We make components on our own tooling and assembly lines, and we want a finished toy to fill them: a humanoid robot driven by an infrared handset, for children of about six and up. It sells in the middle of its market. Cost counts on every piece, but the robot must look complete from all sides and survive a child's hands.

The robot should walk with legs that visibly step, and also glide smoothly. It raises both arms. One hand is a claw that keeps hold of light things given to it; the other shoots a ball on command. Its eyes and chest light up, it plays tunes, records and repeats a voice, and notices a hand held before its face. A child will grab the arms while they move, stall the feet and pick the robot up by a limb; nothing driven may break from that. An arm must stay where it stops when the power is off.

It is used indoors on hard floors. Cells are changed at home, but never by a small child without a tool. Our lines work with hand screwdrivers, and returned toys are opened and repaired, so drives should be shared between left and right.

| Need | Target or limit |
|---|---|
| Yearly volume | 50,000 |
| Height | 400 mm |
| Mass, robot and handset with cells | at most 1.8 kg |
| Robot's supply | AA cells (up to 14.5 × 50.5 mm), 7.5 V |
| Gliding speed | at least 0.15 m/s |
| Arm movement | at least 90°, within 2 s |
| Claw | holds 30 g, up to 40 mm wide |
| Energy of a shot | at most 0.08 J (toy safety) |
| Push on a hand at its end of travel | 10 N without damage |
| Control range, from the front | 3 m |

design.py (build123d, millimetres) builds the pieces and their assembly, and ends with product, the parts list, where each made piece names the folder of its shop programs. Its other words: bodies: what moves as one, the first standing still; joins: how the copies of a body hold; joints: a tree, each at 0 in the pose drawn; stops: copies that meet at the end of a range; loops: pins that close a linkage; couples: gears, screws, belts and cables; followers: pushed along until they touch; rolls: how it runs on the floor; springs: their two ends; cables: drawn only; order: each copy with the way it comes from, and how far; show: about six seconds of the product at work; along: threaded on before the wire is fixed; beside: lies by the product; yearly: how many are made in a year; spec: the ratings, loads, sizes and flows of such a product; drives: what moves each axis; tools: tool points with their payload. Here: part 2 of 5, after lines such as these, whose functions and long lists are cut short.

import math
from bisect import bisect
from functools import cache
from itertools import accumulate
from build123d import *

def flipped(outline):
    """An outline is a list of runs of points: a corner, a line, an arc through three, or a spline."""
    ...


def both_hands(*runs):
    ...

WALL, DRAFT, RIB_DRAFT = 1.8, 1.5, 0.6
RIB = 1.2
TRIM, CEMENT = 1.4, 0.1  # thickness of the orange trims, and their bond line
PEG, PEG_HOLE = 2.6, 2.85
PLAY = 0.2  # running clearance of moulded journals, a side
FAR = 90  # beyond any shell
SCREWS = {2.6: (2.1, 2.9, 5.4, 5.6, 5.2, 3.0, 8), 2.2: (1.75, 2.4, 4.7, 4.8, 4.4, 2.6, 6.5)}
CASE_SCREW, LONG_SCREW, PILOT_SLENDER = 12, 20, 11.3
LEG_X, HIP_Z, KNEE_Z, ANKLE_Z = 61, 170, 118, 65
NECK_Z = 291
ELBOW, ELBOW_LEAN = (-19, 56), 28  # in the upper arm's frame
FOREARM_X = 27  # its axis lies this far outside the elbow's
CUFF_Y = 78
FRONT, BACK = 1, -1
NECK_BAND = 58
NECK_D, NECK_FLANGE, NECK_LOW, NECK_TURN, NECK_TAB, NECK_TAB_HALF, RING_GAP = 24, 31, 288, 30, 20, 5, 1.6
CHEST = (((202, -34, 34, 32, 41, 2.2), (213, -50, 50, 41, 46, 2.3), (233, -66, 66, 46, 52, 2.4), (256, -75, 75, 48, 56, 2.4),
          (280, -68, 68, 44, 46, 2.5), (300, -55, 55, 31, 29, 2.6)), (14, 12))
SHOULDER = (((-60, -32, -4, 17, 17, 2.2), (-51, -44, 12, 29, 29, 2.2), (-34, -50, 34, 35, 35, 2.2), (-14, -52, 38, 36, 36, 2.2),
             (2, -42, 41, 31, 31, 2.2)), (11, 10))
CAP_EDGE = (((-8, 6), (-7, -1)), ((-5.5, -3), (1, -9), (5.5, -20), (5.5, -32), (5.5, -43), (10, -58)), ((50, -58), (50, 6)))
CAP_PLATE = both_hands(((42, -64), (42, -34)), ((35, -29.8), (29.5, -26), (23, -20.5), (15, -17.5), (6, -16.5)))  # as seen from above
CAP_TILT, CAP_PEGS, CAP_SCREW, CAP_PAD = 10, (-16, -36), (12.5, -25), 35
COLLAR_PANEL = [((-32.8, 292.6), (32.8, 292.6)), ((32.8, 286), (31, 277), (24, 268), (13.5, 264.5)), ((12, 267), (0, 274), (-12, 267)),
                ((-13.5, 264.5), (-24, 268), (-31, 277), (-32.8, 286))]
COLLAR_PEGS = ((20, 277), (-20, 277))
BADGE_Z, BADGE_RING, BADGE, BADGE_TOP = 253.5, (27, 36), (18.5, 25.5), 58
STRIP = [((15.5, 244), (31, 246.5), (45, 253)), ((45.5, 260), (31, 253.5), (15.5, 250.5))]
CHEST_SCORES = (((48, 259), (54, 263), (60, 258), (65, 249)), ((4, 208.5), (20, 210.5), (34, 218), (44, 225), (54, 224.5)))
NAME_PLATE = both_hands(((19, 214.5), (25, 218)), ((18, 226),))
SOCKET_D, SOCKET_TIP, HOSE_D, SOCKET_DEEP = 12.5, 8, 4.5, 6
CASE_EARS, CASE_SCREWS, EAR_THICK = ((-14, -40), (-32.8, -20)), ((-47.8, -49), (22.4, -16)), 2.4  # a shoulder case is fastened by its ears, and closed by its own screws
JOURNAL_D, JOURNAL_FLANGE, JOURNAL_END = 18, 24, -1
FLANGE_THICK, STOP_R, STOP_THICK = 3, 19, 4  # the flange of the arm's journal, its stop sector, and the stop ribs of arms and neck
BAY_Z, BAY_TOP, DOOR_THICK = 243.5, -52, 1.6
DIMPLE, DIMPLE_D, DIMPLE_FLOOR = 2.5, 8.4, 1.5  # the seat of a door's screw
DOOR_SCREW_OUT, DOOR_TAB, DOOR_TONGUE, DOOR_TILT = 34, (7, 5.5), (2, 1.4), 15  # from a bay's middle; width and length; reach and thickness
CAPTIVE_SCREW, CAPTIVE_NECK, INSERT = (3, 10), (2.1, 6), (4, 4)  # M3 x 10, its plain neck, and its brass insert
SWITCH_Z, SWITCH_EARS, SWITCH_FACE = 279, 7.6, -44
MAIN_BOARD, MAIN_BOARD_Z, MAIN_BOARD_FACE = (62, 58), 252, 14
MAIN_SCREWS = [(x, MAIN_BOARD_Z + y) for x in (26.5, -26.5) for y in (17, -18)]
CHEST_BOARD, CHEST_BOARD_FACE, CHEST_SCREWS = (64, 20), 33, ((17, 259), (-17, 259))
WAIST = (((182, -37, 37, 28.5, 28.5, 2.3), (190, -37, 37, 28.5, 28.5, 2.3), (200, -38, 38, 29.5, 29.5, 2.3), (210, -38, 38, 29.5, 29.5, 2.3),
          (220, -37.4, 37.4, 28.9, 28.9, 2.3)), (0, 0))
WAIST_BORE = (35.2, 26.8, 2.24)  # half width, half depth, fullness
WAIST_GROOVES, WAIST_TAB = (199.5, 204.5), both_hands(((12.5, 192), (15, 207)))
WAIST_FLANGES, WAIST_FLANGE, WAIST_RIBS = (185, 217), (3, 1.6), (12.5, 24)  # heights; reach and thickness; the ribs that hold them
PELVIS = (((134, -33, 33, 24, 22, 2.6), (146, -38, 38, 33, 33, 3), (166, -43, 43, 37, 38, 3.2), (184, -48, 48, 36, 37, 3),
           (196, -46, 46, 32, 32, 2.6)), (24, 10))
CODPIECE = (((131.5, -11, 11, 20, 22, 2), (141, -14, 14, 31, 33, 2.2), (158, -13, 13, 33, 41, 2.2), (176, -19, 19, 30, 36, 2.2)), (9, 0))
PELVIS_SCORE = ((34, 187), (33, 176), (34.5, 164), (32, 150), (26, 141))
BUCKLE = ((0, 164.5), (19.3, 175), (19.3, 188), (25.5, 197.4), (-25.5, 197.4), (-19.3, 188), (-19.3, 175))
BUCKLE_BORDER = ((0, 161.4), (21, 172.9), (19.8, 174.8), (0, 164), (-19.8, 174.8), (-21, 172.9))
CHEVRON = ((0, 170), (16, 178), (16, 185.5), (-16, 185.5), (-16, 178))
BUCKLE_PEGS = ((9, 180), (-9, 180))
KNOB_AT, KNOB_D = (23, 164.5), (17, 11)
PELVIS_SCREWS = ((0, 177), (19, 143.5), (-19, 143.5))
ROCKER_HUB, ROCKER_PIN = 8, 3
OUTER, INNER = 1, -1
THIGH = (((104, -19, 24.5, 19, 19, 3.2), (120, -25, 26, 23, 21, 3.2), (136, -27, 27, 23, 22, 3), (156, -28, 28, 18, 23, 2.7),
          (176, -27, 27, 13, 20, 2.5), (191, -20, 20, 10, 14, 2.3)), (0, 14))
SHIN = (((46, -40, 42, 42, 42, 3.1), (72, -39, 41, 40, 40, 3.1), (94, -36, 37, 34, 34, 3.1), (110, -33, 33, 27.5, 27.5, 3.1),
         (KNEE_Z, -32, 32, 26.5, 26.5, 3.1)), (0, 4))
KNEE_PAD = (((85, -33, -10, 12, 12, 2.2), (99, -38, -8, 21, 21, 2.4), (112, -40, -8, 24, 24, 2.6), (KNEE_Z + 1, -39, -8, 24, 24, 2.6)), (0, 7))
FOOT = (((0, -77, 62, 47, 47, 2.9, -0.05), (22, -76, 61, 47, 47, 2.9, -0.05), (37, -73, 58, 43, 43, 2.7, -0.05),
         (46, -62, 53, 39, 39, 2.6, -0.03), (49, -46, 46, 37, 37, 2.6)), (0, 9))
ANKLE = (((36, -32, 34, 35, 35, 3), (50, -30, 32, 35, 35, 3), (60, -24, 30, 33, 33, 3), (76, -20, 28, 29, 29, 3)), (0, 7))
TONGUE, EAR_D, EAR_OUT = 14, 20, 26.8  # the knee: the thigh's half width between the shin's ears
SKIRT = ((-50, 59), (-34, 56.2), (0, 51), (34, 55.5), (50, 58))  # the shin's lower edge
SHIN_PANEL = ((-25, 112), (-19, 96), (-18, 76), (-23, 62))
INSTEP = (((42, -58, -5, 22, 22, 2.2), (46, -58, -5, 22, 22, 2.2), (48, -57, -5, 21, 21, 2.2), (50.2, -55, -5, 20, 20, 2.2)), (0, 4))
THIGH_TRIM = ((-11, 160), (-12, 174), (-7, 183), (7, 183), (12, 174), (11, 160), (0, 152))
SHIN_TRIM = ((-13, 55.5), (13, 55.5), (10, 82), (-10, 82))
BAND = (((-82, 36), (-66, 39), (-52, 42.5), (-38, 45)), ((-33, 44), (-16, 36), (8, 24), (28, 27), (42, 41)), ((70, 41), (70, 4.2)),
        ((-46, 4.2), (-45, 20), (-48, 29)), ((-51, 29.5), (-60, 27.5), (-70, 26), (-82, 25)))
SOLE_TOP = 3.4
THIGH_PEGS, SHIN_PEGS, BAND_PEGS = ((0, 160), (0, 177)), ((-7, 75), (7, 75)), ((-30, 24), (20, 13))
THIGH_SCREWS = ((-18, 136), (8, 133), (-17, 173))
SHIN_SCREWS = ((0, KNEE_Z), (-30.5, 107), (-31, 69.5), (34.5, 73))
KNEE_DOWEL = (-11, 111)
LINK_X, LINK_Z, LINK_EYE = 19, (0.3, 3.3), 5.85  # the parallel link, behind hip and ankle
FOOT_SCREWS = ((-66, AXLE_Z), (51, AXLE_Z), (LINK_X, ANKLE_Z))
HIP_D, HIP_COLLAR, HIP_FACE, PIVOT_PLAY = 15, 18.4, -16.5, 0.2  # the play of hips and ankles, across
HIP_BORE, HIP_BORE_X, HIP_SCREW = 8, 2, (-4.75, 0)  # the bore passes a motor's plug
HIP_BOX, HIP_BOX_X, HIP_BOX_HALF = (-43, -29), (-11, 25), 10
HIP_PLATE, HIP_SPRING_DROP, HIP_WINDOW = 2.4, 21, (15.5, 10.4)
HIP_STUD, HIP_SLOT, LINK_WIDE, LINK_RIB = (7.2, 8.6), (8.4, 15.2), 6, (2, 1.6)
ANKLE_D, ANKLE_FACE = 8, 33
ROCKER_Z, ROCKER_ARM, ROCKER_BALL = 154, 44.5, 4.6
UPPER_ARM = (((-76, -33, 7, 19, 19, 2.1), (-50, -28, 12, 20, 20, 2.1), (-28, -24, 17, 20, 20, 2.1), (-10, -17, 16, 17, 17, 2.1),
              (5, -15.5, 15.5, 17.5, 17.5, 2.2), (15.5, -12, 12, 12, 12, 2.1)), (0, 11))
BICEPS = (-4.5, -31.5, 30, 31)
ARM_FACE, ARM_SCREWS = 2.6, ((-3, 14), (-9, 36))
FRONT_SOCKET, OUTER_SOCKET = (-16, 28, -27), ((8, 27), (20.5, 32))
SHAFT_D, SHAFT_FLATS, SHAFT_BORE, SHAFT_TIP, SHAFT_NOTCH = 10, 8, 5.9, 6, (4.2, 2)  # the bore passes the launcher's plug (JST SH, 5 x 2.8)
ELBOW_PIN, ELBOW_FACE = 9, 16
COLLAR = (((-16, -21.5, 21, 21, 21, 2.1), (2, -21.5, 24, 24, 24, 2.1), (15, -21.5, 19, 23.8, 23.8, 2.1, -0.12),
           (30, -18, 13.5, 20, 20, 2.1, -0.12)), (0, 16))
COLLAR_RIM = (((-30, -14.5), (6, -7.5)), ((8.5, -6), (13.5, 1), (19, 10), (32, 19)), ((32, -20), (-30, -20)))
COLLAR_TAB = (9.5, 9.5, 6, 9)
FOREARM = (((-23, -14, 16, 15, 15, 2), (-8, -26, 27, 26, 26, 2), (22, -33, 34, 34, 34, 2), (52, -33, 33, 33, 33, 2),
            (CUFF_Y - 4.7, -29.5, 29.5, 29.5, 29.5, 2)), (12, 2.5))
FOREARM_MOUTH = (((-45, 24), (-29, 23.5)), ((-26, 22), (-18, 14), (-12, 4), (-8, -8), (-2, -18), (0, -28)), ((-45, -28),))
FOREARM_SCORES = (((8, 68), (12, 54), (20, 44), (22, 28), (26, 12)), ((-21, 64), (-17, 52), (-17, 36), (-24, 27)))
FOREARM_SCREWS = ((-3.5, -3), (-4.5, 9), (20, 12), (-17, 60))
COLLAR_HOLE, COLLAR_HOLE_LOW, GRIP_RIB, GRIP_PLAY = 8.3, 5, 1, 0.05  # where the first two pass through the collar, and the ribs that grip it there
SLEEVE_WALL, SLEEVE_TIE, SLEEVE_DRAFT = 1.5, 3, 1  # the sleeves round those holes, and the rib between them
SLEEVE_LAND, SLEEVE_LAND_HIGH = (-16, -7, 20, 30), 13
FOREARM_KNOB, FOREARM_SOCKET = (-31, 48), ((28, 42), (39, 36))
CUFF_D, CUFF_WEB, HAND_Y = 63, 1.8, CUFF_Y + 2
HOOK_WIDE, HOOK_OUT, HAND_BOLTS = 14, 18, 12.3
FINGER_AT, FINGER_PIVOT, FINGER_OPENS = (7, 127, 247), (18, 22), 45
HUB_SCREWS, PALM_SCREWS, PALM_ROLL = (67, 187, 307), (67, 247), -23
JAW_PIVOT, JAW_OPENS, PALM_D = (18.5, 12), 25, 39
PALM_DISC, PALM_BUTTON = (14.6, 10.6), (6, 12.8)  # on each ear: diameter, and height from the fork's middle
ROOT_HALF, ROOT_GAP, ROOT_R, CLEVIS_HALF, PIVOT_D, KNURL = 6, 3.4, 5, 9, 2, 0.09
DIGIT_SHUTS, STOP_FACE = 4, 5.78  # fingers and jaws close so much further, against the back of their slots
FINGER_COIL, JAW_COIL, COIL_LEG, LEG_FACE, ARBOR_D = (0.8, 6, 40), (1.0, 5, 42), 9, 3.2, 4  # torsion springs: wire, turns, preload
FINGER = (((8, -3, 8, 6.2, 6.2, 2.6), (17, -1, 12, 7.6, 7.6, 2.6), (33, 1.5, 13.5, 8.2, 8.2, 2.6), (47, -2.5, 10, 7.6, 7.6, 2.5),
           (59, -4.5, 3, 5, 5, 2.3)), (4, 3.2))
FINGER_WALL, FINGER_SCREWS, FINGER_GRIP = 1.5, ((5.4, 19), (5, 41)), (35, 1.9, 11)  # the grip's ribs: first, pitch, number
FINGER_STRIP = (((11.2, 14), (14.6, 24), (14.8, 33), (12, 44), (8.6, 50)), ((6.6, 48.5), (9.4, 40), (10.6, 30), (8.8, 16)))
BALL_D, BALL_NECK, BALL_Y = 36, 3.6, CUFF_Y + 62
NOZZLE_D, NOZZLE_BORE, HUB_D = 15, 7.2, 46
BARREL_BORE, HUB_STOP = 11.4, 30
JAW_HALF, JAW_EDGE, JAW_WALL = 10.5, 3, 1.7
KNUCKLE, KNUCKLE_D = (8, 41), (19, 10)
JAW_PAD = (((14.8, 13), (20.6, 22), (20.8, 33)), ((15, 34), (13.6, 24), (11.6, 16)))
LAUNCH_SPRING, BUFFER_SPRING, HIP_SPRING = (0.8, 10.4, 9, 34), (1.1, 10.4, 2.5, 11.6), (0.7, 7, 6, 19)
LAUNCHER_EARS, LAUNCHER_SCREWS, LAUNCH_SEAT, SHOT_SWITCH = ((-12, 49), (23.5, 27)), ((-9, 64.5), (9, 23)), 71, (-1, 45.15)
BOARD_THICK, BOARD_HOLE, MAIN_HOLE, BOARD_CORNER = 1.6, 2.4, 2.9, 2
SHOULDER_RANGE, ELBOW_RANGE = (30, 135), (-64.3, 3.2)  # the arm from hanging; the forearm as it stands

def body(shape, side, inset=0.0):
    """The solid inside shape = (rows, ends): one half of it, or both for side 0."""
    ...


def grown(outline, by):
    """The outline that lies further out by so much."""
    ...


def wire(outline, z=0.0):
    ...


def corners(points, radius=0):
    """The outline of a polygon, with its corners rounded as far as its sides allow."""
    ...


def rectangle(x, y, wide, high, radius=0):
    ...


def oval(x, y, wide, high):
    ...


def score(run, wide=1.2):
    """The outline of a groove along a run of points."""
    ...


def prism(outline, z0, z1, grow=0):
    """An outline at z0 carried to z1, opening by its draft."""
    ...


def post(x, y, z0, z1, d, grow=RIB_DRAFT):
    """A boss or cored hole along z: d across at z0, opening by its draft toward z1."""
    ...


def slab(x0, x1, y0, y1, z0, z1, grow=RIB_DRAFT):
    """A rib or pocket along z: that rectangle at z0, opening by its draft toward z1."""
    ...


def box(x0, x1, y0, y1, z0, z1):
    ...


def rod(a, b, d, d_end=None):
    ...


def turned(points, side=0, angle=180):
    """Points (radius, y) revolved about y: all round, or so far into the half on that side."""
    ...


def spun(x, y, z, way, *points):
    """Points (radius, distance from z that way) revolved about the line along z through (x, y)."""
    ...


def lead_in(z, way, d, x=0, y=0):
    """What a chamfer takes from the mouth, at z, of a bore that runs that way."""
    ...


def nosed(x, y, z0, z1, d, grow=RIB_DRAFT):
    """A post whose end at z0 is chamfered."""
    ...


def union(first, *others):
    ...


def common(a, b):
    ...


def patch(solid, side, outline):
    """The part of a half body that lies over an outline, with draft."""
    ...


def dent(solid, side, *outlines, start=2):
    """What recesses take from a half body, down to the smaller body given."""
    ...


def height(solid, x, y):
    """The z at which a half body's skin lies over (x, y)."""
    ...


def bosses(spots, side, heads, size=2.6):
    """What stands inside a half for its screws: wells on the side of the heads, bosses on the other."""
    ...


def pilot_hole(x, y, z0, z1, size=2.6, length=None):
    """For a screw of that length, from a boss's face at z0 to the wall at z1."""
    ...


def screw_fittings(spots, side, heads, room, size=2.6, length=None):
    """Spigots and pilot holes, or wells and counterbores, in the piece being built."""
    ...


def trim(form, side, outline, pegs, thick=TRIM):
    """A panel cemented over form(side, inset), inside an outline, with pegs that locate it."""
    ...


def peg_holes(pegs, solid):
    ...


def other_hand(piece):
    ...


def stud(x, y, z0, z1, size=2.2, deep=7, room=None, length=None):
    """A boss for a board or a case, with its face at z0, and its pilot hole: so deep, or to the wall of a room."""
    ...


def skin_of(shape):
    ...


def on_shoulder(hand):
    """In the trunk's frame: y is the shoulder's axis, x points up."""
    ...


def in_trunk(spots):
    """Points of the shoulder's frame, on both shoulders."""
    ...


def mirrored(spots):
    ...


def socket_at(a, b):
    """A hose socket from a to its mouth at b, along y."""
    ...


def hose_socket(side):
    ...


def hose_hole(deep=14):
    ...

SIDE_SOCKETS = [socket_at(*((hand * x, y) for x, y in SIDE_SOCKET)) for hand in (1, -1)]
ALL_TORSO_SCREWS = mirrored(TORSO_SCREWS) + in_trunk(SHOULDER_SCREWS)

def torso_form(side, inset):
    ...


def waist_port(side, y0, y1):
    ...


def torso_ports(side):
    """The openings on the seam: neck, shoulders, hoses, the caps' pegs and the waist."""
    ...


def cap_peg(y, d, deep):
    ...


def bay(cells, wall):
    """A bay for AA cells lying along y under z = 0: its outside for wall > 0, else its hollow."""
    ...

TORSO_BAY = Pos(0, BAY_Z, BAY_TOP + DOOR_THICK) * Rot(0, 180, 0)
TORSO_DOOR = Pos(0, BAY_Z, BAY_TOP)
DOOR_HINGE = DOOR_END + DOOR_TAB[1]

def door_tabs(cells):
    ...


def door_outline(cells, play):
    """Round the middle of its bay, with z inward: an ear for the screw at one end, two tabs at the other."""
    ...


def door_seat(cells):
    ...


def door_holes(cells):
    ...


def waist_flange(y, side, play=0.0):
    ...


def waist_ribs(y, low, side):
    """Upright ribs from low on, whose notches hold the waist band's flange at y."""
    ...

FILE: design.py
def torso(side):
    room = torso_form(side, WALL)
    with BuildPart() as half:
        add(torso_form(side, 0))
        add([at * hose_socket(side) for at in SIDE_SOCKETS])
        inside = bosses(ALL_TORSO_SCREWS, side, BACK) + waist_ribs(WAIST_FLANGES[1], WAIST_FLANGES[1] - 7, side)
        inside.append(slab(-16, 16, NECK_LOW, NECK_Z, -side, side * FAR))
        inside += [on_shoulder(hand) * slab(-13, 13, JOURNAL_END, 1, hand * side, -hand * side * FAR) for hand in (1, -1)]
        inside += [on_shoulder(hand) * slab(-STOP_THICK, -0.1, JOURNAL_END - FLANGE_THICK - 0.5, 1.5, -hand * side * (JOURNAL_FLANGE / 2 + 0.6), -hand * side * FAR) for hand in (1, -1)]
        holes = torso_ports(side)
        if side == FRONT:
            add(prism(oval(0, BADGE_Z, *BADGE_RING), BADGE_TOP, 40, 6))
            scores = [score([(hand * x, y) for x, y in run], 1.5) for run in CHEST_SCORES for hand in (1, -1)]
            add(dent(body(CHEST, side, 0.7), side, NAME_PLATE, *scores, start=10), mode=Mode.SUBTRACT)
            studs = [stud(x, y, z, FAR, 2.6, room=room, length=length) for spots, z, length in ((in_trunk(CASE_EARS), EAR_THICK, LONG_SCREW - EAR_THICK), (MAIN_SCREWS, MAIN_BOARD_FACE, LONG_SCREW)) for x, y in spots]
            studs += [stud(x, y, CHEST_BOARD_FACE + BOARD_THICK, FAR, room=room) for x, y in CHEST_SCREWS]
            stop = NECK_TAB * math.sin(math.radians(NECK_TURN)) + (NECK_TAB_HALF + 0.05) * math.cos(math.radians(NECK_TURN))
            inside += [slab(hand * stop, hand * (stop + STOP_THICK), NECK_LOW - 3, NECK_Z - 0.5, 12, FAR) for hand in (1, -1)]
            holes += [prism(outline, 30, 60, RIB_DRAFT) for outline in (STRIP, flipped(STRIP))] + peg_holes(COLLAR_PEGS, body(CHEST, side))
            holes += [prism(grown(oval(0, BADGE_Z, *BADGE), 0.15), BADGE_TOP - 2, 60), prism(grown(oval(0, BADGE_Z, *BADGE), -1.2), 60, 45, RIB_DRAFT),
                      prism(grown(oval(0, BADGE_Z, *BADGE_RING), -1.8), BADGE_TOP - 3.5, 42, 3)]
        else:
            studs = [stud(x, SWITCH_Z, SWITCH_FACE, -FAR, deep=6.6) for x in (SWITCH_EARS, -SWITCH_EARS)]
            inside += [TORSO_BAY * bay(5, 1.6), *(TORSO_DOOR * solid for solid in door_seat(5))]
            holes += [TORSO_BAY * bay(5, 0), *(TORSO_DOOR * hole for hole in door_holes(5)), slab(-3.2, 3.2, SWITCH_Z - 1.7, SWITCH_Z + 1.7, -46, -60)]
            holes += [post(x, y, 9 - CAP_PAD, -CAP_PAD - 2, SCREWS[2.6][0] - 0.05) for x, y in in_trunk([CAP_SCREW])]
            inside += [post(x, y, 10.4 - CAP_PAD, -FAR, SCREWS[2.6][3]) for x, y in in_trunk([CAP_SCREW])]
        add(room.cut(*inside, *(boss for boss, _ in studs)), mode=Mode.SUBTRACT)
        screw_fittings(ALL_TORSO_SCREWS, side, BACK, room, length=CASE_SCREW)
        add(holes + [hole for _, hole in studs], mode=Mode.SUBTRACT)
    return half.part


def make_torso_front():
    return torso(FRONT)


def make_torso_back():
    return torso(BACK)


def door(cells):
    """Two tongues hold one end, and a captive screw the other, so that a child needs a tool to reach the cells."""
    (reach, thick), wide = DOOR_TONGUE, DOOR_TAB[0] / 2 - 0.15
    low, high, tip = DOOR_THICK + 0.15, DOOR_THICK + 0.15 + thick, DOOR_HINGE + reach
    side_view = [(DOOR_HINGE - 2.6, 1), (DOOR_HINGE, 1), (DOOR_HINGE, low), (tip - 0.6, low), (tip, low + 0.5), (tip, high), (DOOR_HINGE - 1.2, high)]
    with BuildPart() as lid:
        add(prism(door_outline(cells, 0), 0, DOOR_THICK))
        add(post(0, -DOOR_SCREW_OUT, DIMPLE + DIMPLE_FLOOR, 1, DIMPLE_D))
        add([Plane.YZ.offset(x) * prism(corners(side_view), -wide, wide) for x in door_tabs(cells)])
        add(post(0, -DOOR_SCREW_OUT, DIMPLE, -1, DIMPLE_D - 2.4).fuse(post(0, -DOOR_SCREW_OUT, 0, 9, CAPTIVE_SCREW[0] + 0.2, 0)), mode=Mode.SUBTRACT)
    return lid.part


def make_battery_door():
    return door(5)


CAP_AT = Rot(0, 0, CAP_TILT) * Rot(0, 90, 0)


def cap_screw_at(hand):
    """On the pad at the back of a cap, in the cap's frame, with z outward."""
    return CAP_AT.inverse() * Pos(*CAP_SCREW, hand * CAP_PAD) * Rot(90 - 90 * hand, 0, 0)


def cap_plate(inset):
    return common(body(SHOULDER, 0, inset - TRIM - 1), CAP_AT * prism(grown(CAP_PLATE, -inset), -12, 60, -RIB_DRAFT))


def shoulder_cap(hand, drilled):
    """Drawn with z upward, as it is pulled. Two pegs locate it and a screw holds it, so that it comes off to open the torso."""
    x, y, z = cap_screw_at(hand).position
    with BuildPart() as cap:
        add(common(body(SHOULDER, 0, -TRIM - CEMENT) + cap_plate(0), prism(CAP_EDGE, -50, 50)))
        add(CAP_AT * slab(x + hand * 0.04, x + hand * 7, y - 3.6, y + 3.6, z + 3.6, z - 5))
        add(body(SHOULDER, 0, -CEMENT).cut(*(cap_peg(y, PEG, 3.5) for y in CAP_PEGS)), mode=Mode.SUBTRACT)
        add(rod((0, -1.5, 0), (0, 9, 0), 49, 58) + prism(corners([(1, -1.2), (1, 9), (-20, 9), (-20, -5.5)]), -40, 40), mode=Mode.SUBTRACT)
    with BuildPart() as upright:
        add(CAP_AT.inverse() * cap.part)
        if drilled:
            add(cap_screw_at(hand) * post(0, 0, 1, -6, SCREWS[2.6][1], 0), mode=Mode.SUBTRACT)
    return upright.part


def make_left_shoulder_cap(drilled=True):
    return shoulder_cap(1, drilled)


def make_right_shoulder_cap(drilled=True):
    return shoulder_cap(-1, drilled)


def make_collar_panel():
    """Its lip runs back over the neck's seat, to the band under the chin."""
    with BuildPart() as panel:
        add(trim(skin_of(CHEST), FRONT, COLLAR_PANEL, COLLAR_PEGS))
        lip = common(slab(-30.6, 30.6, NECK_Z + 0.4, NECK_Z + 1.2, 15, 45), body(CHEST, FRONT, -0.7))
        add(lip - rod((0, NECK_Z - 1, 0), (0, NECK_Z + 5, 0), NECK_BAND - 6))
    return panel.part


def make_badge():
    """A domed lens, cemented in the ring on the chest."""
    r = BADGE[0] / 2
    crown = Face(wire([((0, 0), (r, 0)), ((r - 0.05, 2.2), (r / 2, 3.9), (0, 4.4))]))
    dome = (Rot(90, 0, 0) * Solid.revolve(crown, 360, Axis.Y)).transform_geometry(Matrix([[1, 0, 0, 0], [0, BADGE[1] / BADGE[0], 0, 0], [0, 0, 1, 0], [0, 0, 0, 1]]))
    with BuildPart() as lens:
        add(dome)
        add(dome.transform_geometry(Matrix([[0.86, 0, 0, 0], [0, 0.9, 0, 0], [0, 0, 0.62, -0.1], [0, 0, 0, 1]])), mode=Mode.SUBTRACT)
    return lens.part


STRIP_PLATE = both_hands(((14, 242), (31, 244.5), (47, 251.5)), ((47.5, 263), (31, 255.5), (14, 252.5)))


def make_chest_lens():
    """Both strips, on one diffuser behind the chest."""
    with BuildPart() as lens:
        add(patch(body(CHEST, FRONT, WALL + CEMENT), FRONT, STRIP_PLATE))
        add([common(body(CHEST, FRONT, 0.3), prism(grown(outline, -0.1), 30, 60, -RIB_DRAFT)) for outline in (STRIP, flipped(STRIP))])
        add(body(CHEST, FRONT, WALL + 1.4), mode=Mode.SUBTRACT)
    return lens.part


# ---------------------------------------------------------------- waist and pelvis

def waist_bore():
    wide, deep, full = WAIST_BORE
    turns = [(math.cos(a), math.sin(a)) for a in (math.radians(15 * k + 7) for k in range(24))]
    outline = [[(wide * c / (r := (abs(c) ** full + abs(s) ** full) ** (1 / full)), deep * s / r) for c, s in turns]]
    return Rot(-90, 0, 0) * prism(outline, 178, 260, RIB_DRAFT)


def make_waist_band():
    """A ribbed tube. Its flanges are held in the torso above and in the pelvis below."""
    with BuildPart() as band:
        for side in (FRONT, BACK):
            grooves = dent(body(WAIST, side, 1), side, *(rectangle(0, y, 90, 1.2) for y in WAIST_GROOVES), start=0)
            add([body(WAIST, side).cut(*grooves), *(waist_flange(y, side) for y in WAIST_FLANGES)])
        add(patch(body(WAIST, FRONT, -1.5), FRONT, WAIST_TAB) - box(-20, 20, 180, 220, -2, 10))
        add(waist_bore(), mode=Mode.SUBTRACT)
    return band.part


def pelvis_form(side, inset):
    return body(PELVIS, side, inset).fuse(body(CODPIECE, side, inset))


def pelvis_ports(side):
    """The openings on the seam: waist, hip blocks with their studs, the rocker's arms and its pin."""
    ports = [waist_port(side, 188, 200), rod((0, ROCKER_Z - 9, 0), (0, ROCKER_Z + 9, 0), ROCKER_PIN + 0.2)]
    for hand in (1, -1):
        ports += [rod((hand * 31, HIP_Z, 0), (hand * 37, HIP_Z, 0), HIP_COLLAR + 0.1), rod((hand * 38, HIP_Z, 0), (hand * 50, HIP_Z, 0), HIP_COLLAR + 2.2),
                  slab(hand * 14, hand * 20, HIP_Z - HIP_BORE / 2, HIP_Z + HIP_BORE / 2, side * (HIP_BORE / 2 + HIP_BORE_X), -side),
                  slab(hand * 34, hand * 48, ROCKER_Z - 2.2, ROCKER_Z + 2.2, side * 6.5, -side)]
        if side == BACK:
            ports.append(slab(hand * 31, hand * 50, HIP_Z - HIP_STUD[1] / 2 - 0.35, HIP_Z + HIP_STUD[1] / 2 + 0.35, -LINK_X - HIP_STUD[0] / 2 - 0.5, 1))
    return ports


def hip_cradle(hand, side):
    """Two fins, tied by two shelves to the outer wall: they box a hip block in on all sides.."""
    back, face = (LEG_X + z for z in HIP_BOX)
    fins, half = (back - 0.35 - RIB, face + 0.35), HIP_BOX_HALF + 0.05
    ribs = [slab(hand * x, hand * (x + RIB), HIP_Z - half - 0.6, HIP_Z + half + 0.6, 0, side * FAR) for x in fins]
    return ribs + [slab(hand * (fins[0] - 0.3), hand * 50, HIP_Z + way * half, HIP_Z + way * (half + RIB), 0, side * FAR) for way in (1, -1)]


def pelvis(side):
    room = pelvis_form(side, WALL)
    with BuildPart() as half:
        add(pelvis_form(side, 0))
        inside = bosses(PELVIS_SCREWS, side, BACK) + waist_ribs(WAIST_FLANGES[0], HIP_Z + HIP_BOX_HALF + 0.9, side) + hip_cradle(1, side) + hip_cradle(-1, side)
        # The rocker's bearings
        inside += [slab(-4.5, 4.5, y, y + way * RIB, 0, side * FAR) for way in (1, -1) for y in (ROCKER_Z + way * (ROCKER_HUB / 2 + 0.3),)]
        holes = pelvis_ports(side)
        if side == FRONT:
            add(dent(body(PELVIS, side, 0.5), side, *(score([(hand * x, y) for x, y in PELVIS_SCORE]) for hand in (1, -1))), mode=Mode.SUBTRACT)
            add(patch(pelvis_form(side, -1.3), side, corners(BUCKLE_BORDER)))
            for x, y in mirrored([KNOB_AT]):
                add([post(x, y, 37, 28, KNOB_D[0] - 2, 15), post(x, y, 39.5, 36, KNOB_D[1] - 0.6, 8)])
                holes.append(Pos(x, y) * Rot(0, 0, 60 if x > 0 else 120) * slab(-4, 4, -0.6, 0.6, 38.7, 41))
                room += post(x, y, 37, 25, 7.4)
            holes += peg_holes(BUCKLE_PEGS, body(PELVIS, side))
        add(room.cut(*inside), mode=Mode.SUBTRACT)
        screw_fittings(PELVIS_SCREWS, side, BACK, room, length=LONG_SCREW)
        add(holes, mode=Mode.SUBTRACT)
    return half.part


def make_pelvis_front():
    return pelvis(FRONT)


def make_pelvis_back():
    return pelvis(BACK)


def buckle_end():
    """It ends on the waist band."""
    return [waist_port(FRONT, 188, 200), box(-30, 30, 188, 200, -1, 22)]


def make_buckle():
    with BuildPart() as buckle:
        add(trim(pelvis_form, FRONT, corners(BUCKLE, 1), BUCKLE_PEGS, 2.4))
        add(patch(body(PELVIS, FRONT, -3.6), FRONT, corners(CHEVRON)) - prism(grown(corners(CHEVRON), -2), 30, 50, RIB_DRAFT) - body(PELVIS, FRONT, -2))
        add(buckle_end(), mode=Mode.SUBTRACT)
    return buckle.part


def make_rocker():
    """Sends one leg back as the other goes forward.."""
    with BuildPart() as rocker:
        add([prism(both_hands(((4, -7.5), (ROCKER_ARM - 1.2, -1.3)), ((ROCKER_ARM - 1.2, 1.3), (4, 7.5))), 0, side * 1.3) for side in (1, -1)])
        add([post(0, 0, side * end, 0, d) for end, d in ((ROCKER_HUB / 2, ROCKER_PIN + 1.2), (ROCKER_HUB / 2 + 3, ROCKER_PIN - 0.1)) for side in (1, -1)])
        with Locations((ROCKER_ARM, 0), (-ROCKER_ARM, 0)):
            Sphere(ROCKER_BALL / 2, rotation=(0, 0, 90))
    return rocker.part

# ---------------------------------------------------------------- legs

def thigh_form(side, inset):
    z = side * (TONGUE - inset)
    knee = [slab(-40, 40, 90, KNEE_Z + 1 + inset, z, side * 30, 38), post(0, KNEE_Z, z, side * 30, EAR_D + 0.6 + 2 * inset, 1)]
    return body(THIGH, side, inset) - union(*knee)


HIP_SPRING_Z, HIP_BEARING = HIP_Z - HIP_SPRING_DROP, -HIP_PLATE - 0.2


def spring_cups(side):
    """They hold both ends of the centring spring beside the hip plate, and a rib keeps it from bowing.."""
    end, r, y, tip = HIP_WINDOW[0] / 2, HIP_SPRING[1] / 2 + 0.2, HIP_SPRING_Z, 0.2 if side == OUTER else HIP_BEARING
    ribs = [slab(-end - 0.5, end + 0.5, y - RIB / 2, y + RIB / 2, side * r - HIP_PLATE / 2, side * FAR)]
    for way in (1, -1):
        cup = [(3.2, r), (end, r), (end, -r), (3.2, -r), (3.2, -r - RIB), (end + RIB, -r - RIB), (end + RIB, r + RIB), (3.2, r + RIB)]
        ribs.append(prism(corners([(way * u, y + v) for u, v in cup]), tip, side * 30, RIB_DRAFT))
    return ribs


def rocker_fork():
    return slab(-ROCKER_BALL / 2 - 0.1, ROCKER_BALL / 2 + 0.1, ROCKER_Z - 4, ROCKER_Z + 4, -11, -FAR)


def thigh(side):
    room = thigh_form(side, WALL)
    with BuildPart() as half:
        add(thigh_form(side, 0))
        inside = bosses(THIGH_SCREWS, side, INNER) + spring_cups(side)
        if side == INNER:
            add(post(0, HIP_Z, HIP_FACE, -9, HIP_COLLAR + 1.2))
            inside += [post(0, HIP_Z, HIP_BEARING, -FAR, HIP_COLLAR + 0.6), slab(-4, 4, ROCKER_Z - 5.2, ROCKER_Z + 7.6, -12, -FAR)]
        add(room.cut(*inside), mode=Mode.SUBTRACT)
        screw_fittings(THIGH_SCREWS, side, INNER, room)
        holes = [post(0, KNEE_Z, 0, side * 20, 8.6 if side == INNER else 6.2, 0), post(*KNEE_DOWEL, 0, side * 20, 4.3, 0)]
        if side == INNER:
            # The bearing, the slot that the link's stud swings in, and the fork of the rocker
            holes += [post(0, HIP_Z, HIP_BEARING + 0.2, -FAR, HIP_D + PIVOT_PLAY), lead_in(HIP_FACE, 1, HIP_D + PIVOT_PLAY + 0.3, 0, HIP_Z),
                      prism(rectangle(LINK_X, HIP_Z, *HIP_SLOT, 3.6), 0, -40, RIB_DRAFT), rocker_fork()]
        else:
            holes += peg_holes(THIGH_PEGS, body(THIGH, side))
        add(holes, mode=Mode.SUBTRACT)
    return half.part


def shin_form(side, inset):
    ear = post(0, KNEE_Z, side * 8, side * (EAR_OUT - inset), EAR_D - 2 * inset, -DRAFT)
    return body(SHIN, side, inset).fuse(body(KNEE_PAD, side, inset), ear)


def shin_ports(side):
    """The slot for the thigh's tongue, and all below the skirt."""
    return [slab(-25, 26.4, 112.5, 140, -side, side * (TONGUE + 0.2), -RIB_DRAFT), prism([SKIRT, ((50, 40), (-50, 40))], -side, side * 50, RIB_DRAFT)]


def dowel_rib(side):
    """It ties the dowel that locks the knee to the shin's top wall, up to the thigh's tongue.."""
    x, y = KNEE_DOWEL
    return slab(x - RIB / 2, x + RIB / 2, y, KNEE_Z, side * (TONGUE + 0.2), side * FAR)


def shin(side):
    room = shin_form(side, WALL)
    with BuildPart() as half:
        add(shin_form(side, 0))
        add(dent(body(SHIN, side, 0.6), side, score(SHIN_PANEL)), mode=Mode.SUBTRACT)
        add(shin_ports(side)[0], mode=Mode.SUBTRACT)
        add(room.cut(*bosses(SHIN_SCREWS[1:], side, INNER), dowel_rib(side)), mode=Mode.SUBTRACT)
        add(shin_ports(side)[1], mode=Mode.SUBTRACT)
        wall = height(body(SHIN, side, WALL / 2), 0, ANKLE_Z)
        add([post(0, KNEE_Z, 0, side * (EAR_OUT - 1), 8 if side == INNER else 5.6),
             post(*KNEE_DOWEL, side * 10, height(body(SHIN, side, WALL / 2), *KNEE_DOWEL), 4),
             nosed(0, ANKLE_Z, side * 26, wall, ANKLE_D), post(0, ANKLE_Z, side * (ANKLE_FACE + PLAY), wall, ANKLE_D + 1.6)])
        screw_fittings(SHIN_SCREWS, side, INNER, room, length=CASE_SCREW)
        holes = [post(0, ANKLE_Z, side * 35, side * 20, 4.6)]
        add(holes + (peg_holes(SHIN_PEGS, body(SHIN, side)) if side == OUTER else []), mode=Mode.SUBTRACT)
    return half.part


def foot_form(side, inset):
    return body(FOOT, side, inset).fuse(body(ANKLE, side, inset))


def foot_ports(side):
    """The way of the link and the motor's wires, and all below the sole's top."""
    return [slab(-6, LINK_X + 5.8, 70, 82, -side, side * 6, -RIB_DRAFT), slab(-90, 90, -9, SOLE_TOP, -side, side * 60)]


def foot(side):
    room = foot_form(side, WALL)
    with BuildPart() as half:
        add(foot_form(side, 0))
        add(body(INSTEP, side))
        add(post(0, ANKLE_Z, side * ANKLE_FACE, side * 28, ANKLE_D + 4.6))
        inside = bosses(FOOT_SCREWS, side, INNER) + [post(0, ANKLE_Z, side * 26, side * FAR, ANKLE_D + 3.6)]
        if side == OUTER:
            inside.append(slab(LINK_X - 4.5, LINK_X + 4.5, ANKLE_Z - 0.5, ANKLE_Z + 0.5, LINK_Z[1] + 0.3, FAR))
        add(room.cut(*inside), mode=Mode.SUBTRACT)
        screw_fittings(FOOT_SCREWS, side, INNER, room, length=LONG_SCREW)
        add([post(0, ANKLE_Z, side * 25, side * 40, ANKLE_D + PIVOT_PLAY), lead_in(side * ANKLE_FACE, -side, ANKLE_D + 2 * PIVOT_PLAY, 0, ANKLE_Z), *peg_holes(BAND_PEGS, body(FOOT, side))], mode=Mode.SUBTRACT)
        add(foot_ports(side), mode=Mode.SUBTRACT)
    return half.part


@cache
def make_left_thigh_outer():
    return thigh(OUTER)


@cache
def make_left_thigh_inner():
    return thigh(INNER)


@cache
def make_left_shin_outer():
    return shin(OUTER)


@cache
def make_left_shin_inner():
    return shin(INNER)


@cache
def make_left_foot_outer():
    return foot(OUTER)


@cache
def make_left_foot_inner():
    return foot(INNER)


def make_right_thigh_outer():
    return other_hand(make_left_thigh_outer())


def make_right_thigh_inner():
    return other_hand(make_left_thigh_inner())


def make_right_shin_outer():
    return other_hand(make_left_shin_outer())


def make_right_shin_inner():
    return other_hand(make_left_shin_inner())


def make_right_foot_outer():
    return other_hand(make_left_foot_outer())


def make_right_foot_inner():
    return other_hand(make_left_foot_inner())


@cache
def make_left_thigh_trim():
    return trim(skin_of(THIGH), OUTER, [THIGH_TRIM], THIGH_PEGS, 1.8)


@cache
def make_left_shin_trim():
    return trim(skin_of(SHIN), OUTER, corners(SHIN_TRIM, 5), SHIN_PEGS, 2.6)


@cache
def make_left_foot_band():
    return trim(skin_of(FOOT), OUTER, BAND, BAND_PEGS)


@cache
def make_right_inner_foot_band():
    """It leaves the well of the heel's screw open."""
    with BuildPart() as band:
        add(make_left_foot_band())
        add(post(*FOOT_SCREWS[1], 10, 50, SCREWS[2.6][2] + 0.8), mode=Mode.SUBTRACT)
    return band.part


def make_right_thigh_trim():
    return other_hand(make_left_thigh_trim())


def make_right_shin_trim():
    return other_hand(make_left_shin_trim())


def make_right_foot_band():
    return other_hand(make_left_foot_band())


def make_left_inner_foot_band():
    return other_hand(make_right_inner_foot_band())


def hip_box(inset):
    """Its edges taper with the draft of the shelves that hold it."""
    edge = [(x - math.copysign(inset, x) * bool(x), HIP_BOX_HALF - inset - abs(x) * math.tan(math.radians(RIB_DRAFT))) for x in (HIP_BOX_X[0], 0, HIP_BOX_X[1])]
    return corners([(x, -y) for x, y in edge] + edge[::-1])


def hip_cores(more=0.0):
    """What the core hollows from the back of a hip block."""
    back, face = HIP_BOX
    hollow = prism(hip_box(1.6 - more), face - 2 + more, back - 1, RIB_DRAFT) - post(HIP_BORE_X, 0, back - 2, 0, HIP_BORE + 3 - 2 * more)
    return [hollow, post(HIP_BORE_X, 0, -22, back - 1, HIP_BORE + more), *(post(x, 0, -12, face - 3, d + more) for x, d in ((LINK_X, 3.8), (HIP_SCREW[0] - 0.2, 2.2)))]


def make_hip_block():
    """Boxed in the pelvis: the leg's hollow journal and, webbed to it, the stud that carries its link and stops its swing.."""
    back, face = HIP_BOX
    with BuildPart() as block:
        add(prism(hip_box(0), back, face, -RIB_DRAFT))
        # The ends of its ribs take the thigh's thrust
        add([common(post(0, 0, HIP_FACE - PLAY, face, HIP_COLLAR - 0.3), Rot(0, 0, turn) * slab(-12, 12, -1, 1, HIP_FACE, face)) for turn in (0, 60, 120)])
        add([nosed(0, 0, -HIP_PLATE, face, HIP_D), prism(rectangle(LINK_X, 0, *HIP_STUD, 3.4), -HIP_PLATE, face, RIB_DRAFT), nosed(LINK_X, 0, LINK_Z[1] + 0.3, -HIP_PLATE, 5.6),
             slab(HIP_D / 2, LINK_X - 2.5, -1.2, 1.2, HIP_FACE - 0.5, face)])
        add([*hip_cores(), post(HIP_BORE_X, 0, -22, 1, HIP_BORE), pilot_hole(*HIP_SCREW, -HIP_PLATE, -10.5), pilot_hole(LINK_X, 0, LINK_Z[1] + 0.3, -10.5)], mode=Mode.SUBTRACT)
    return block.part


def make_hip_plate():
    """Screwed to the journal's end: it keeps the thigh on, and its window holds the spring that centres the leg.."""
    (long, high), frame = HIP_WINDOW, 2.5
    with BuildPart() as plate:
        with BuildSketch():
            Circle(HIP_COLLAR / 2 + 1.4)
            with Locations((LINK_X / 2, 0)):
                SlotCenterToCenter(LINK_X, 10)
            with Locations((0, -(HIP_SPRING_DROP + high / 2 + frame) / 2)):
                RectangleRounded(long + 2 * frame, HIP_SPRING_DROP + high / 2 + frame, 3)
            with Locations((0, -HIP_SPRING_DROP)):
                RectangleRounded(long, high, 0.5, mode=Mode.SUBTRACT)
            for x, d in ((HIP_SCREW[0], SCREWS[2.6][1]), (HIP_BORE_X, HIP_BORE), (LINK_X, LINK_EYE + 0.05)):
                with Locations((x, 0)):
                    Circle(d / 2, mode=Mode.SUBTRACT)
        extrude(amount=HIP_PLATE)
    return plate.part


def make_leg_link():
    """Keeps the sole level, and is ribbed against buckling.."""
    length, thick, (rib, high) = HIP_Z - ANKLE_Z, LINK_Z[1] - LINK_Z[0], LINK_RIB
    with BuildPart() as link:
        with BuildSketch():
            with Locations((0, length / 2)):
                Rectangle(LINK_WIDE, length)
            with Locations((0, 0), (0, length)):
                Circle(5)
                Circle(LINK_EYE / 2, mode=Mode.SUBTRACT)
        extrude(amount=thick)
        add([slab(-rib / 2, rib / 2, 8, length - 9, thick / 2 + way * (thick / 2 + high), thick / 2) for way in (1, -1)])
    return link.part


# ---------------------------------------------------------------- arms

ON_ELBOW = Pos(*ELBOW) * Rot(0, 0, ELBOW_LEAN)
OUTER_SOCKET_AT = socket_at(*OUTER_SOCKET)


def upper_arm_form(side, inset):
    return ON_ELBOW * body(UPPER_ARM, side, inset) - slab(-60, 60, -40, ARM_FACE + inset, -side, side * 40)


def shaft_notches(play):
    """The arm's halves close into them, and hold the shoulder's shaft."""
    x, wide = SHAFT_NOTCH
    return [box(way * (x + play), way * 9, play, wide - play, -9, 9) for way in (1, -1)]


def upper_arm_ports(side):
    """The openings on the seam: the socket of the shoulder's shaft, the elbow's bearing, the wires' slot and the outer hose."""
    socket = common(rod((0, JOURNAL_END - FLANGE_THICK - 0.7, 0), (0, SHAFT_TIP + 4, 0), SHAFT_D + 0.15), box(-9, 9, -9, 12, -SHAFT_FLATS / 2 - 0.05, SHAFT_FLATS / 2 + 0.05))
    seats = [ON_ELBOW * rod((way * ELBOW_FACE, 0, 0), (way * 22, 0, 0), 15.5) for way in (1, -1)]
    return [socket.cut(*shaft_notches(0.15)), ON_ELBOW * rod((-22, 0, 0), (22, 0, 0), ELBOW_PIN + 0.4), *seats, ON_ELBOW * slab(2, 7, 9, 20, side * 13, -side), OUTER_SOCKET_AT * hose_hole()]


def upper_arm(side):
    room, r = upper_arm_form(side, WALL), JOURNAL_D / 2
    with BuildPart() as half:
        add(upper_arm_form(side, 0))
        end = JOURNAL_END - 0.4
        add(turned([(0, end - 1), (r, end - 1), (r, ARM_FACE + 1.5), (0, ARM_FACE + 1.5)], side))
        # The flange's sector meets a rib in the torso at each end of the arm's range
        sector = turned([(r - 1, -9), (STOP_R, -9), (STOP_R, 0), (r - 1, 0)], side, SHOULDER_RANGE[0] if side < 0 else 180 - SHOULDER_RANGE[1])
        flange = sector.fuse(turned([(0, -9), (JOURNAL_FLANGE / 2, -9), (JOURNAL_FLANGE / 2, 0), (0, 0)], side))
        add(common(flange, slab(-20, 20, end - FLANGE_THICK + 0.15, end - 0.15, side * 14, -side)))
        add(OUTER_SOCKET_AT * hose_socket(side))
        add([ON_ELBOW * Rot(0, 0, way * 90) * turned([(0, 13), (6.6, 13), (6.6, ELBOW_FACE + 1), (0, ELBOW_FACE + 1)], side) for way in (1, -1)])
        bearings = [ON_ELBOW * slab(way * 12.2, way * 20, -7, 7, -side, side * FAR) for way in (1, -1)]
        holes = upper_arm_ports(side)
        if side == -1:
            x, y, tip = FRONT_SOCKET
            add(ON_ELBOW * patch(body(UPPER_ARM, side, -1), side, oval(*BICEPS)))
            add(post(x, y, tip, tip + 6, SOCKET_TIP, 20).fuse(post(x, y, tip + 5, tip + 19, SOCKET_D, 1)))
            holes.append(post(x, y, -8, tip - 1, HOSE_D + 0.05))
        add(room.cut(*bosses(ARM_SCREWS, side, 1), *bearings), mode=Mode.SUBTRACT)
        screw_fittings(ARM_SCREWS, side, 1, room)
        add(holes, mode=Mode.SUBTRACT)
    return half.part


@cache
def make_left_arm_front():
    return upper_arm(-1)


@cache
def make_left_arm_back():
    return upper_arm(1)


def make_right_arm_front():
    return other_hand(make_left_arm_front())


def make_right_arm_back():
    return other_hand(make_left_arm_back())


ON_COLLAR = Rot(0, 0, -90)
COLLAR_BOSSES = [(-y, x + FOREARM_X) for x, y in FOREARM_SCREWS[:2]]


def collar_holes(side):
    """The sleeves' bores, and a land that ends the second sleeve short of a feather edge."""
    land = slab(*SLEEVE_LAND, side * SLEEVE_LAND_HIGH, side * 40, SLEEVE_DRAFT)
    return [land, *(post(x, y, side * COLLAR_HOLE_LOW, side * 40, COLLAR_HOLE, SLEEVE_DRAFT) for x, y in COLLAR_BOSSES)]


def collar_sleeves(side):
    """Two closed sleeves, tied by a rib, carry the forearm's bosses and pass its moment into the cup.."""
    (ax, ay), (bx, by), low = *COLLAR_BOSSES, side * COLLAR_HOLE_LOW
    tie = slab(ax, bx, (ay + by - SLEEVE_TIE) / 2, (ay + by + SLEEVE_TIE) / 2, low, side * 40, SLEEVE_DRAFT)
    return tie.fuse(*(post(x, y, low, side * 40, COLLAR_HOLE + 2 * SLEEVE_WALL, SLEEVE_DRAFT) for x, y in COLLAR_BOSSES))


def collar_ports(side):
    """The rim round the upper arm, and the way of the wires into the forearm."""
    way = slab(-25, -14.8, 13.5, 40, -side, side * 30).fuse(slab(-20, *COLLAR_BOSSES[1], 40, -side, side * 30))
    return [prism(COLLAR_RIM, -side, side * 40, RIB_DRAFT), way - collar_sleeves(side)]


def collar(side):
    """Half of the cup that holds the elbow; its screw squeezes two O-rings onto the upper arm."""
    seat, screw = ELBOW_FACE + RING_GAP, ((0, 0),)
    room = body(COLLAR, side, WALL)
    with BuildPart() as half:
        add(body(COLLAR, side))
        add(patch(body(COLLAR, side, -1.4), side, rectangle(*COLLAR_TAB, 1)))
        pins = [post(0, 0, side * seat, side * FAR, 13), nosed(0, 0, side * 11, side * FAR, ELBOW_PIN - 0.1), post(0, 0, -side, side * 12, 8 if side == -1 else 5.6)]
        add(room.cut(*pins, collar_sleeves(side)), mode=Mode.SUBTRACT)
        screw_fittings(screw, side, -1, room)
        add(collar_holes(side) + ([post(0, 0, 14, 30, 5.4)] if side == 1 else []), mode=Mode.SUBTRACT)
        add(collar_ports(side), mode=Mode.SUBTRACT)
    return half.part


def make_collar_screw_half():
    return collar(-1)


def make_collar_boss_half():
    return collar(1)


FOREARM_SOCKET_AT = socket_at(*FOREARM_SOCKET)
KNOB_ON_FOREARM = Pos(*FOREARM_KNOB) * Rot(0, 0, 90)


def forearm_ports(side):
    """The mouth for the collar, the window for the cuff's hooks, the hose and the knob's hollow."""
    return [prism(FOREARM_MOUTH, -side, side * 40, RIB_DRAFT), slab(-HOOK_WIDE / 2 - 0.2, HOOK_WIDE / 2 + 0.2, CUFF_Y - 9, CUFF_Y, side * (HOOK_OUT + 0.2), -side),
            FOREARM_SOCKET_AT * hose_hole(), KNOB_ON_FOREARM * turned([(0, -5), (4, -5), (4, 6), (0, 6)])]


def collar_grips(side, heads):
    """They fix the forearm on the collar: a web between two bosses bears on its skin, and crossed ribs fill its holes where the bosses are slim.."""
    spots, half, low = FOREARM_SCREWS[:2], GRIP_RIB / 2, side * COLLAR_HOLE_LOW
    (ax, ay), (bx, by) = spots
    skin = Pos(-FOREARM_X, 0) * ON_COLLAR * body(COLLAR, side, -GRIP_PLAY)
    web = slab((ax + bx) / 2 - half, (ax + bx) / 2 + half, ay, by, side * 12, side * FAR) - skin
    cross = union(*(Rot(0, 0, turn) * slab(-COLLAR_HOLE, COLLAR_HOLE, -half, half, low - side, side * FAR) for turn in (0, 90)))
    ribs = common(cross, nosed(0, 0, low, side * 40, COLLAR_HOLE - 3 * GRIP_PLAY, SLEEVE_DRAFT))
    return [web, *(Pos(x, y) * ribs for x, y in spots if side != heads)]


def forearm(side, heads, launcher=False):
    room = body(FOREARM, side, WALL)
    with BuildPart() as half:
        add(body(FOREARM, side))
        add(dent(body(FOREARM, side, 0.5), side, *(score(run) for run in FOREARM_SCORES)), mode=Mode.SUBTRACT)
        add([FOREARM_SOCKET_AT * hose_socket(side), KNOB_ON_FOREARM * turned([(0, -3), (11, -3), (10, 2.6), (6.4, 3), (6, 8), (1.5, 8.3), (0, 8.3)], side)])
        studs = [stud(x, y, side * EAR_THICK, side * FAR, 2.6, room=room) for x, y in LAUNCHER_EARS if launcher]
        add(room.cut(*bosses(FOREARM_SCREWS, side, heads), *collar_grips(side, heads), *(boss for boss, _ in studs)), mode=Mode.SUBTRACT)
        screw_fittings(FOREARM_SCREWS, side, heads, room, length=CASE_SCREW)
        add(forearm_ports(side) + [hole for _, hole in studs], mode=Mode.SUBTRACT)
    return half.part


def make_left_forearm_upper():
    return forearm(-1, 1, launcher=True)


def make_left_forearm_lower():
    return forearm(1, 1)


def make_right_forearm_upper():
    return forearm(1, -1)


def make_right_forearm_lower():
    return forearm(-1, -1)


# ---------------------------------------------------------------- hands; z runs along the forearm from the cuff's face

ON_WRIST = Pos(0, HAND_Y, 0) * Rot(-90, 0, 0)
CUFF_BACK = CUFF_Y - 4.5 - HAND_Y
HOOK_BACK = CUFF_BACK - WALL - 0.85


def round_z(outline):
    """An outline (radius, z) revolved about z."""
    return Rot(90, 0, 0) * Solid.revolve(Face(wire(outline)), 360, Axis.Y)


def on_bolt_circle(angles):
    return [(HAND_BOLTS * math.cos(math.radians(a)), HAND_BOLTS * math.sin(math.radians(a))) for a in angles]


def cuff_windows():
    return [slab(-HOOK_WIDE / 2 - 0.2, HOOK_WIDE / 2 + 0.2, way * HOOK_OUT, way * (HOOK_OUT + 2.6), HOOK_BACK, 4) for way in (1, -1)]


def make_cuff():
    """The black ring that carries a hand; two hooks hold it in the forearm."""
    r = CUFF_D / 2
    with BuildPart() as cuff:
        add(round_z([((BARREL_BORE / 2, 0), (27.8, 0)), ((28.1, 0.4), (30.3, 0), (r - 0.1, -2.2)), ((r, CUFF_BACK), (r - 2, CUFF_BACK)),
                     ((r - 2.1, -3), (r - 2.6, -2), (r - 3.6, -CUFF_WEB)), ((BARREL_BORE / 2, -CUFF_WEB),)]))
        for way in (1, -1):
            add(slab(-HOOK_WIDE / 2, HOOK_WIDE / 2, way * (HOOK_OUT - 2), way * (HOOK_OUT + 2.4), HOOK_BACK - 2, -1))
            add(slab(way * 22, way * (r - 1), -0.6, 0.6, CUFF_BACK, -1))
        add(cuff_windows(), mode=Mode.SUBTRACT)
        with Locations(*on_bolt_circle({*HUB_SCREWS, *PALM_SCREWS})):
            Hole(SCREWS[2.6][1] / 2)
    return cuff.part


def on_pivot(angle, pivot):
    """A finger's or a jaw's frame: x outward, y toward its tip, z along its pin."""
    return Rot(0, 0, angle) * Pos(pivot[0], 0, pivot[1]) * Rot(90, 0, 0)


def clevis(angle, pivot, ear, rounding):
    """A fork's block and its slot, whose back stops the finger and whose step bears the spring."""
    (x, z), spin = pivot, Rot(0, 0, angle)
    r = ear - 0.5
    side_view = [((-8, -z), (r + 0.3, -z)), ((r, 0), (0.707 * r, 0.707 * r), (0, r)), ((-3, r), (-4, max(r, 9))), ((-8, max(r, 9)),)]
    plan = rectangle(x + (r - 7.1) / 2, 0, r + 7.9, 2 * CLEVIS_HALF - 0.3, rounding)
    block = common(spin * prism(plan, z + 10, 0, RIB_DRAFT), on_pivot(angle, pivot) * prism(side_view, -12, 12))
    side = ROOT_HALF + 0.15
    slot = slab(x - LEG_FACE, x + 20, -side, side, z - 10.2, z + 30).fuse(slab(x - STOP_FACE, x + 10, -side - 0.1, side + 0.1, z - 5.6, z + 30))
    mouth = prism(corners([(x + r - 1, -side + 0.3), (x + r + 1, -side - 1.7), (x + r + 1, side + 1.7), (x + r - 1, side - 0.3)]), z - 10, z + 30, RIB_DRAFT)
    return block, spin * slot.fuse(mouth)


def fork_pockets(forks, pivot, ear, more):
    """What hollows a tall fork from below."""
    x, z = pivot
    return [Rot(0, 0, angle) * slab(x - 8.5, x + ear - 2.4 + more, -7 - more, 7 + more, z - 12.2 + more, -1) for angle in forks if z > 14]


def hand_base(outside, room, forks, pivot, ear, screws, rounding=0):
    """A hollow hand with its forks and screw bosses, in the piece being built."""
    blocks, slots = zip(*(clevis(angle, pivot, ear, rounding) for angle in forks))
    studs = [stud(x, y, 0, FAR, 2.6, deep=height(room, x, y) - 3) for x, y in on_bolt_circle(screws)]
    add([outside, *blocks])
    walls = [Rot(0, 0, angle) * slab(pivot[0] - 7.9, 40, -CLEVIS_HALF - 0.3, CLEVIS_HALF + 0.3, -3, 45) for angle in forks]
    add(room.cut(*walls, *(boss for boss, _ in studs)), mode=Mode.SUBTRACT)
    add(fork_pockets(forks, pivot, ear, 0) + [*slots, *(hole for _, hole in studs)], mode=Mode.SUBTRACT)


def palm_form(inset):
    r, centre = PALM_D / 2 - inset, 13
    return round_z([((0, -abs(inset)), (r + 1.2, -abs(inset))), ((r, centre), (r * 0.707, centre + r * 0.707), (r * 0.1, centre + r * 0.995)), ((0, centre + r * 0.995),)])


def pivot_hole(mouth):
    """Drilled from z = mouth. It is blind, and stops the pin."""
    return spun(0, 0, -CLEVIS_HALF, 1, (0, -0.6), (PIVOT_D / 2, 0), (PIVOT_D / 2, CLEVIS_HALF + mouth + 1), (0, CLEVIS_HALF + mouth + 1))


PALM_PINS = [on_pivot(0, JAW_PIVOT) * Rot(180, 0, 0), on_pivot(180, JAW_PIVOT)]  # both go in from below


def make_palm(drilled=True):
    with BuildPart() as palm:
        hand_base(palm_form(0), palm_form(WALL), (0, 180), JAW_PIVOT, 8, [a - PALM_ROLL for a in PALM_SCREWS])
        add([at * nosed(0, 0, way * high, way * (CLEVIS_HALF - 0.5), d) - palm_form(WALL - 0.3) for at in PALM_PINS for d, high in (PALM_DISC, PALM_BUTTON) for way in (1, -1)])
        if drilled:
            add([at * pivot_hole(PALM_BUTTON[1]) for at in PALM_PINS], mode=Mode.SUBTRACT)
        ribs = [slab(x - 1.4, x + 1.4, -22, 22, 21, 0) for x in (4.5, -4.5)]
        add([common(rib, palm_form(-1.6) & box(-30, 30, -30, 30, 0, 40)) - palm_form(1) for rib in ribs])
    return palm.part


def hub_form(inset):
    r = HUB_D / 2 - inset
    return round_z([((0, -inset), (r, -inset)), ((r - 0.3, 8 - inset), (r - 1.2, 10.4 - inset), (r - 3.6, 11.6 - inset)),
                    ((16.5 - inset, 12 - inset), (14.1 - inset, 23 - inset), (9.5 - inset, 33 - inset)), ((0, 33.5 - inset),)])


NOZZLE_TOP = BALL_Y - HAND_Y - math.sqrt(BALL_D ** 2 - NOZZLE_BORE ** 2) / 2 - 0.1


def make_launcher_hub(drilled=True):
    with BuildPart() as hub:
        hand_base(hub_form(0), hub_form(WALL) - post(0, 0, 4, FAR, BARREL_BORE + 3), FINGER_AT, FINGER_PIVOT, 6.5, HUB_SCREWS, 2)
        if drilled:
            add([on_pivot(angle, FINGER_PIVOT) * post(0, 0, -CLEVIS_HALF - 1, CLEVIS_HALF + 1, PIVOT_D, 0) for angle in FINGER_AT], mode=Mode.SUBTRACT)
        add(post(0, 0, NOZZLE_TOP - 1, 32, NOZZLE_D - 1, 3).fuse(post(0, 0, NOZZLE_TOP, NOZZLE_TOP - 1.1, NOZZLE_D - 3.2, 45)))
        add([post(0, 0, HUB_STOP, 2, BARREL_BORE), post(0, 0, NOZZLE_TOP + 1, HUB_STOP - 1, NOZZLE_BORE)], mode=Mode.SUBTRACT)
    return hub.part


def root(side, opens, up_to):
    """One cheek of a finger's fork, with the heel that ends its opening and the bridge that the spring presses."""
    heel = [tuple((Rot(0, 0, opens) * Pos(x, y)).position)[:2] for x, y in ((-LEG_FACE, -3), (-LEG_FACE, -8.5), (1.2, -8.5), (3.8, -2.8))]
    near, far = side * ROOT_GAP, side * ROOT_HALF
    return [post(0, 0, near, far, 2 * ROOT_R, 0), prism(corners(heel), near, far), prism(corners([(-4.6, 1), (4.6, 1), (7, up_to), (-4.6, up_to)]), near, far),
            prism(corners([(-5.3, 6), (6.1, 6), (7.4, up_to), (0, up_to + 4), (-5.3, 9.5)]), 0, side * (ROOT_HALF - 0.02), -RIB_DRAFT)]


def arbor(side):
    """Half of the sleeve that the torsion spring is wound round, with the pivot's hole, in the piece being built."""
    add(nosed(0, 0, side * 0.05, side * (ROOT_GAP + 0.5), ARBOR_D - 0.1))
    add([post(0, 0, -9, 9, PIVOT_D + 0.15, 0), lead_in(side * ROOT_HALF, -side, PIVOT_D + 0.15)], mode=Mode.SUBTRACT)


def finger_ports(side):
    """The seat of the black strip, and the room of the spring between the cheeks."""
    spring_room = corners([(-6, 3), (13, 3), (13, 6.6), (2, 6.6), (2, 10.5), (0.02 - LEG_FACE, 10.5), (0.02 - LEG_FACE, 6.2), (-6, 6.2)])
    return [prism(grown(FINGER_STRIP, 0.08), -side, side * 2.05), prism(spring_room, side * (ROOT_GAP + 0.02), -side, RIB_DRAFT)]


def finger(side):
    room = body(FINGER, side, FINGER_WALL)
    with BuildPart() as half:
        add(body(FINGER, side))
        first, pitch, count = FINGER_GRIP
        grooves = [rectangle(-5 - 0.36 * k, first + k * pitch, 17 - 0.1 * k, 0.7) for k in range(count)]
        add(dent(body(FINGER, side, 0.4), side, *grooves, start=-1), mode=Mode.SUBTRACT)
        add(root(side, FINGER_OPENS, 11))
        ties = [slab(-9, 20, y - 1.6, y + 1.6, 0, side * 20) for _, y in FINGER_SCREWS]
        add(room.cut(*bosses(FINGER_SCREWS, side, 1, 2.2), *ties, slab(-9, 20, 0, 12, 0, side * 9)), mode=Mode.SUBTRACT)
        screw_fittings(FINGER_SCREWS, side, 1, room, 2.2)
        ball = post(-FINGER_PIVOT[0], BALL_Y - HAND_Y - FINGER_PIVOT[1], -side, side * 10, BALL_D + 0.04)
        add([ball, *finger_ports(side)], mode=Mode.SUBTRACT)
        arbor(side)
    return half.part


def make_finger_screw_half():
    return finger(1)


def make_finger_boss_half():
    return finger(-1)


def make_finger_strip():
    with BuildPart() as strip:
        add(prism(FINGER_STRIP, -2, 2))
    return strip.part

def jaw_form(points, side, inset):
    top, edge = JAW_HALF - inset, JAW_EDGE - inset
    layers = ((0, 0), (0.15, top - 1.5 * edge), (0.15 + 0.25 * edge, top - 0.5 * edge), (0.15 + 0.85 * edge, top))
    shell = Solid.make_loft([wire(corners(grown([points], -inset - by)[0], 30), side * z) for by, z in layers], ruled=True)
    return shell.fuse(post(*KNUCKLE, 0, side * (top + 0.8), KNUCKLE_D[0] - 2 * inset, -DRAFT), post(*KNUCKLE, side * top, side * (top + 3.2), KNUCKLE_D[1] - 2 * inset, -8))


def jaw_ports(side):
    return [prism(grown(JAW_PAD, 0.08), -side, side * 5.05, -0.3), finger_ports(side)[1]]
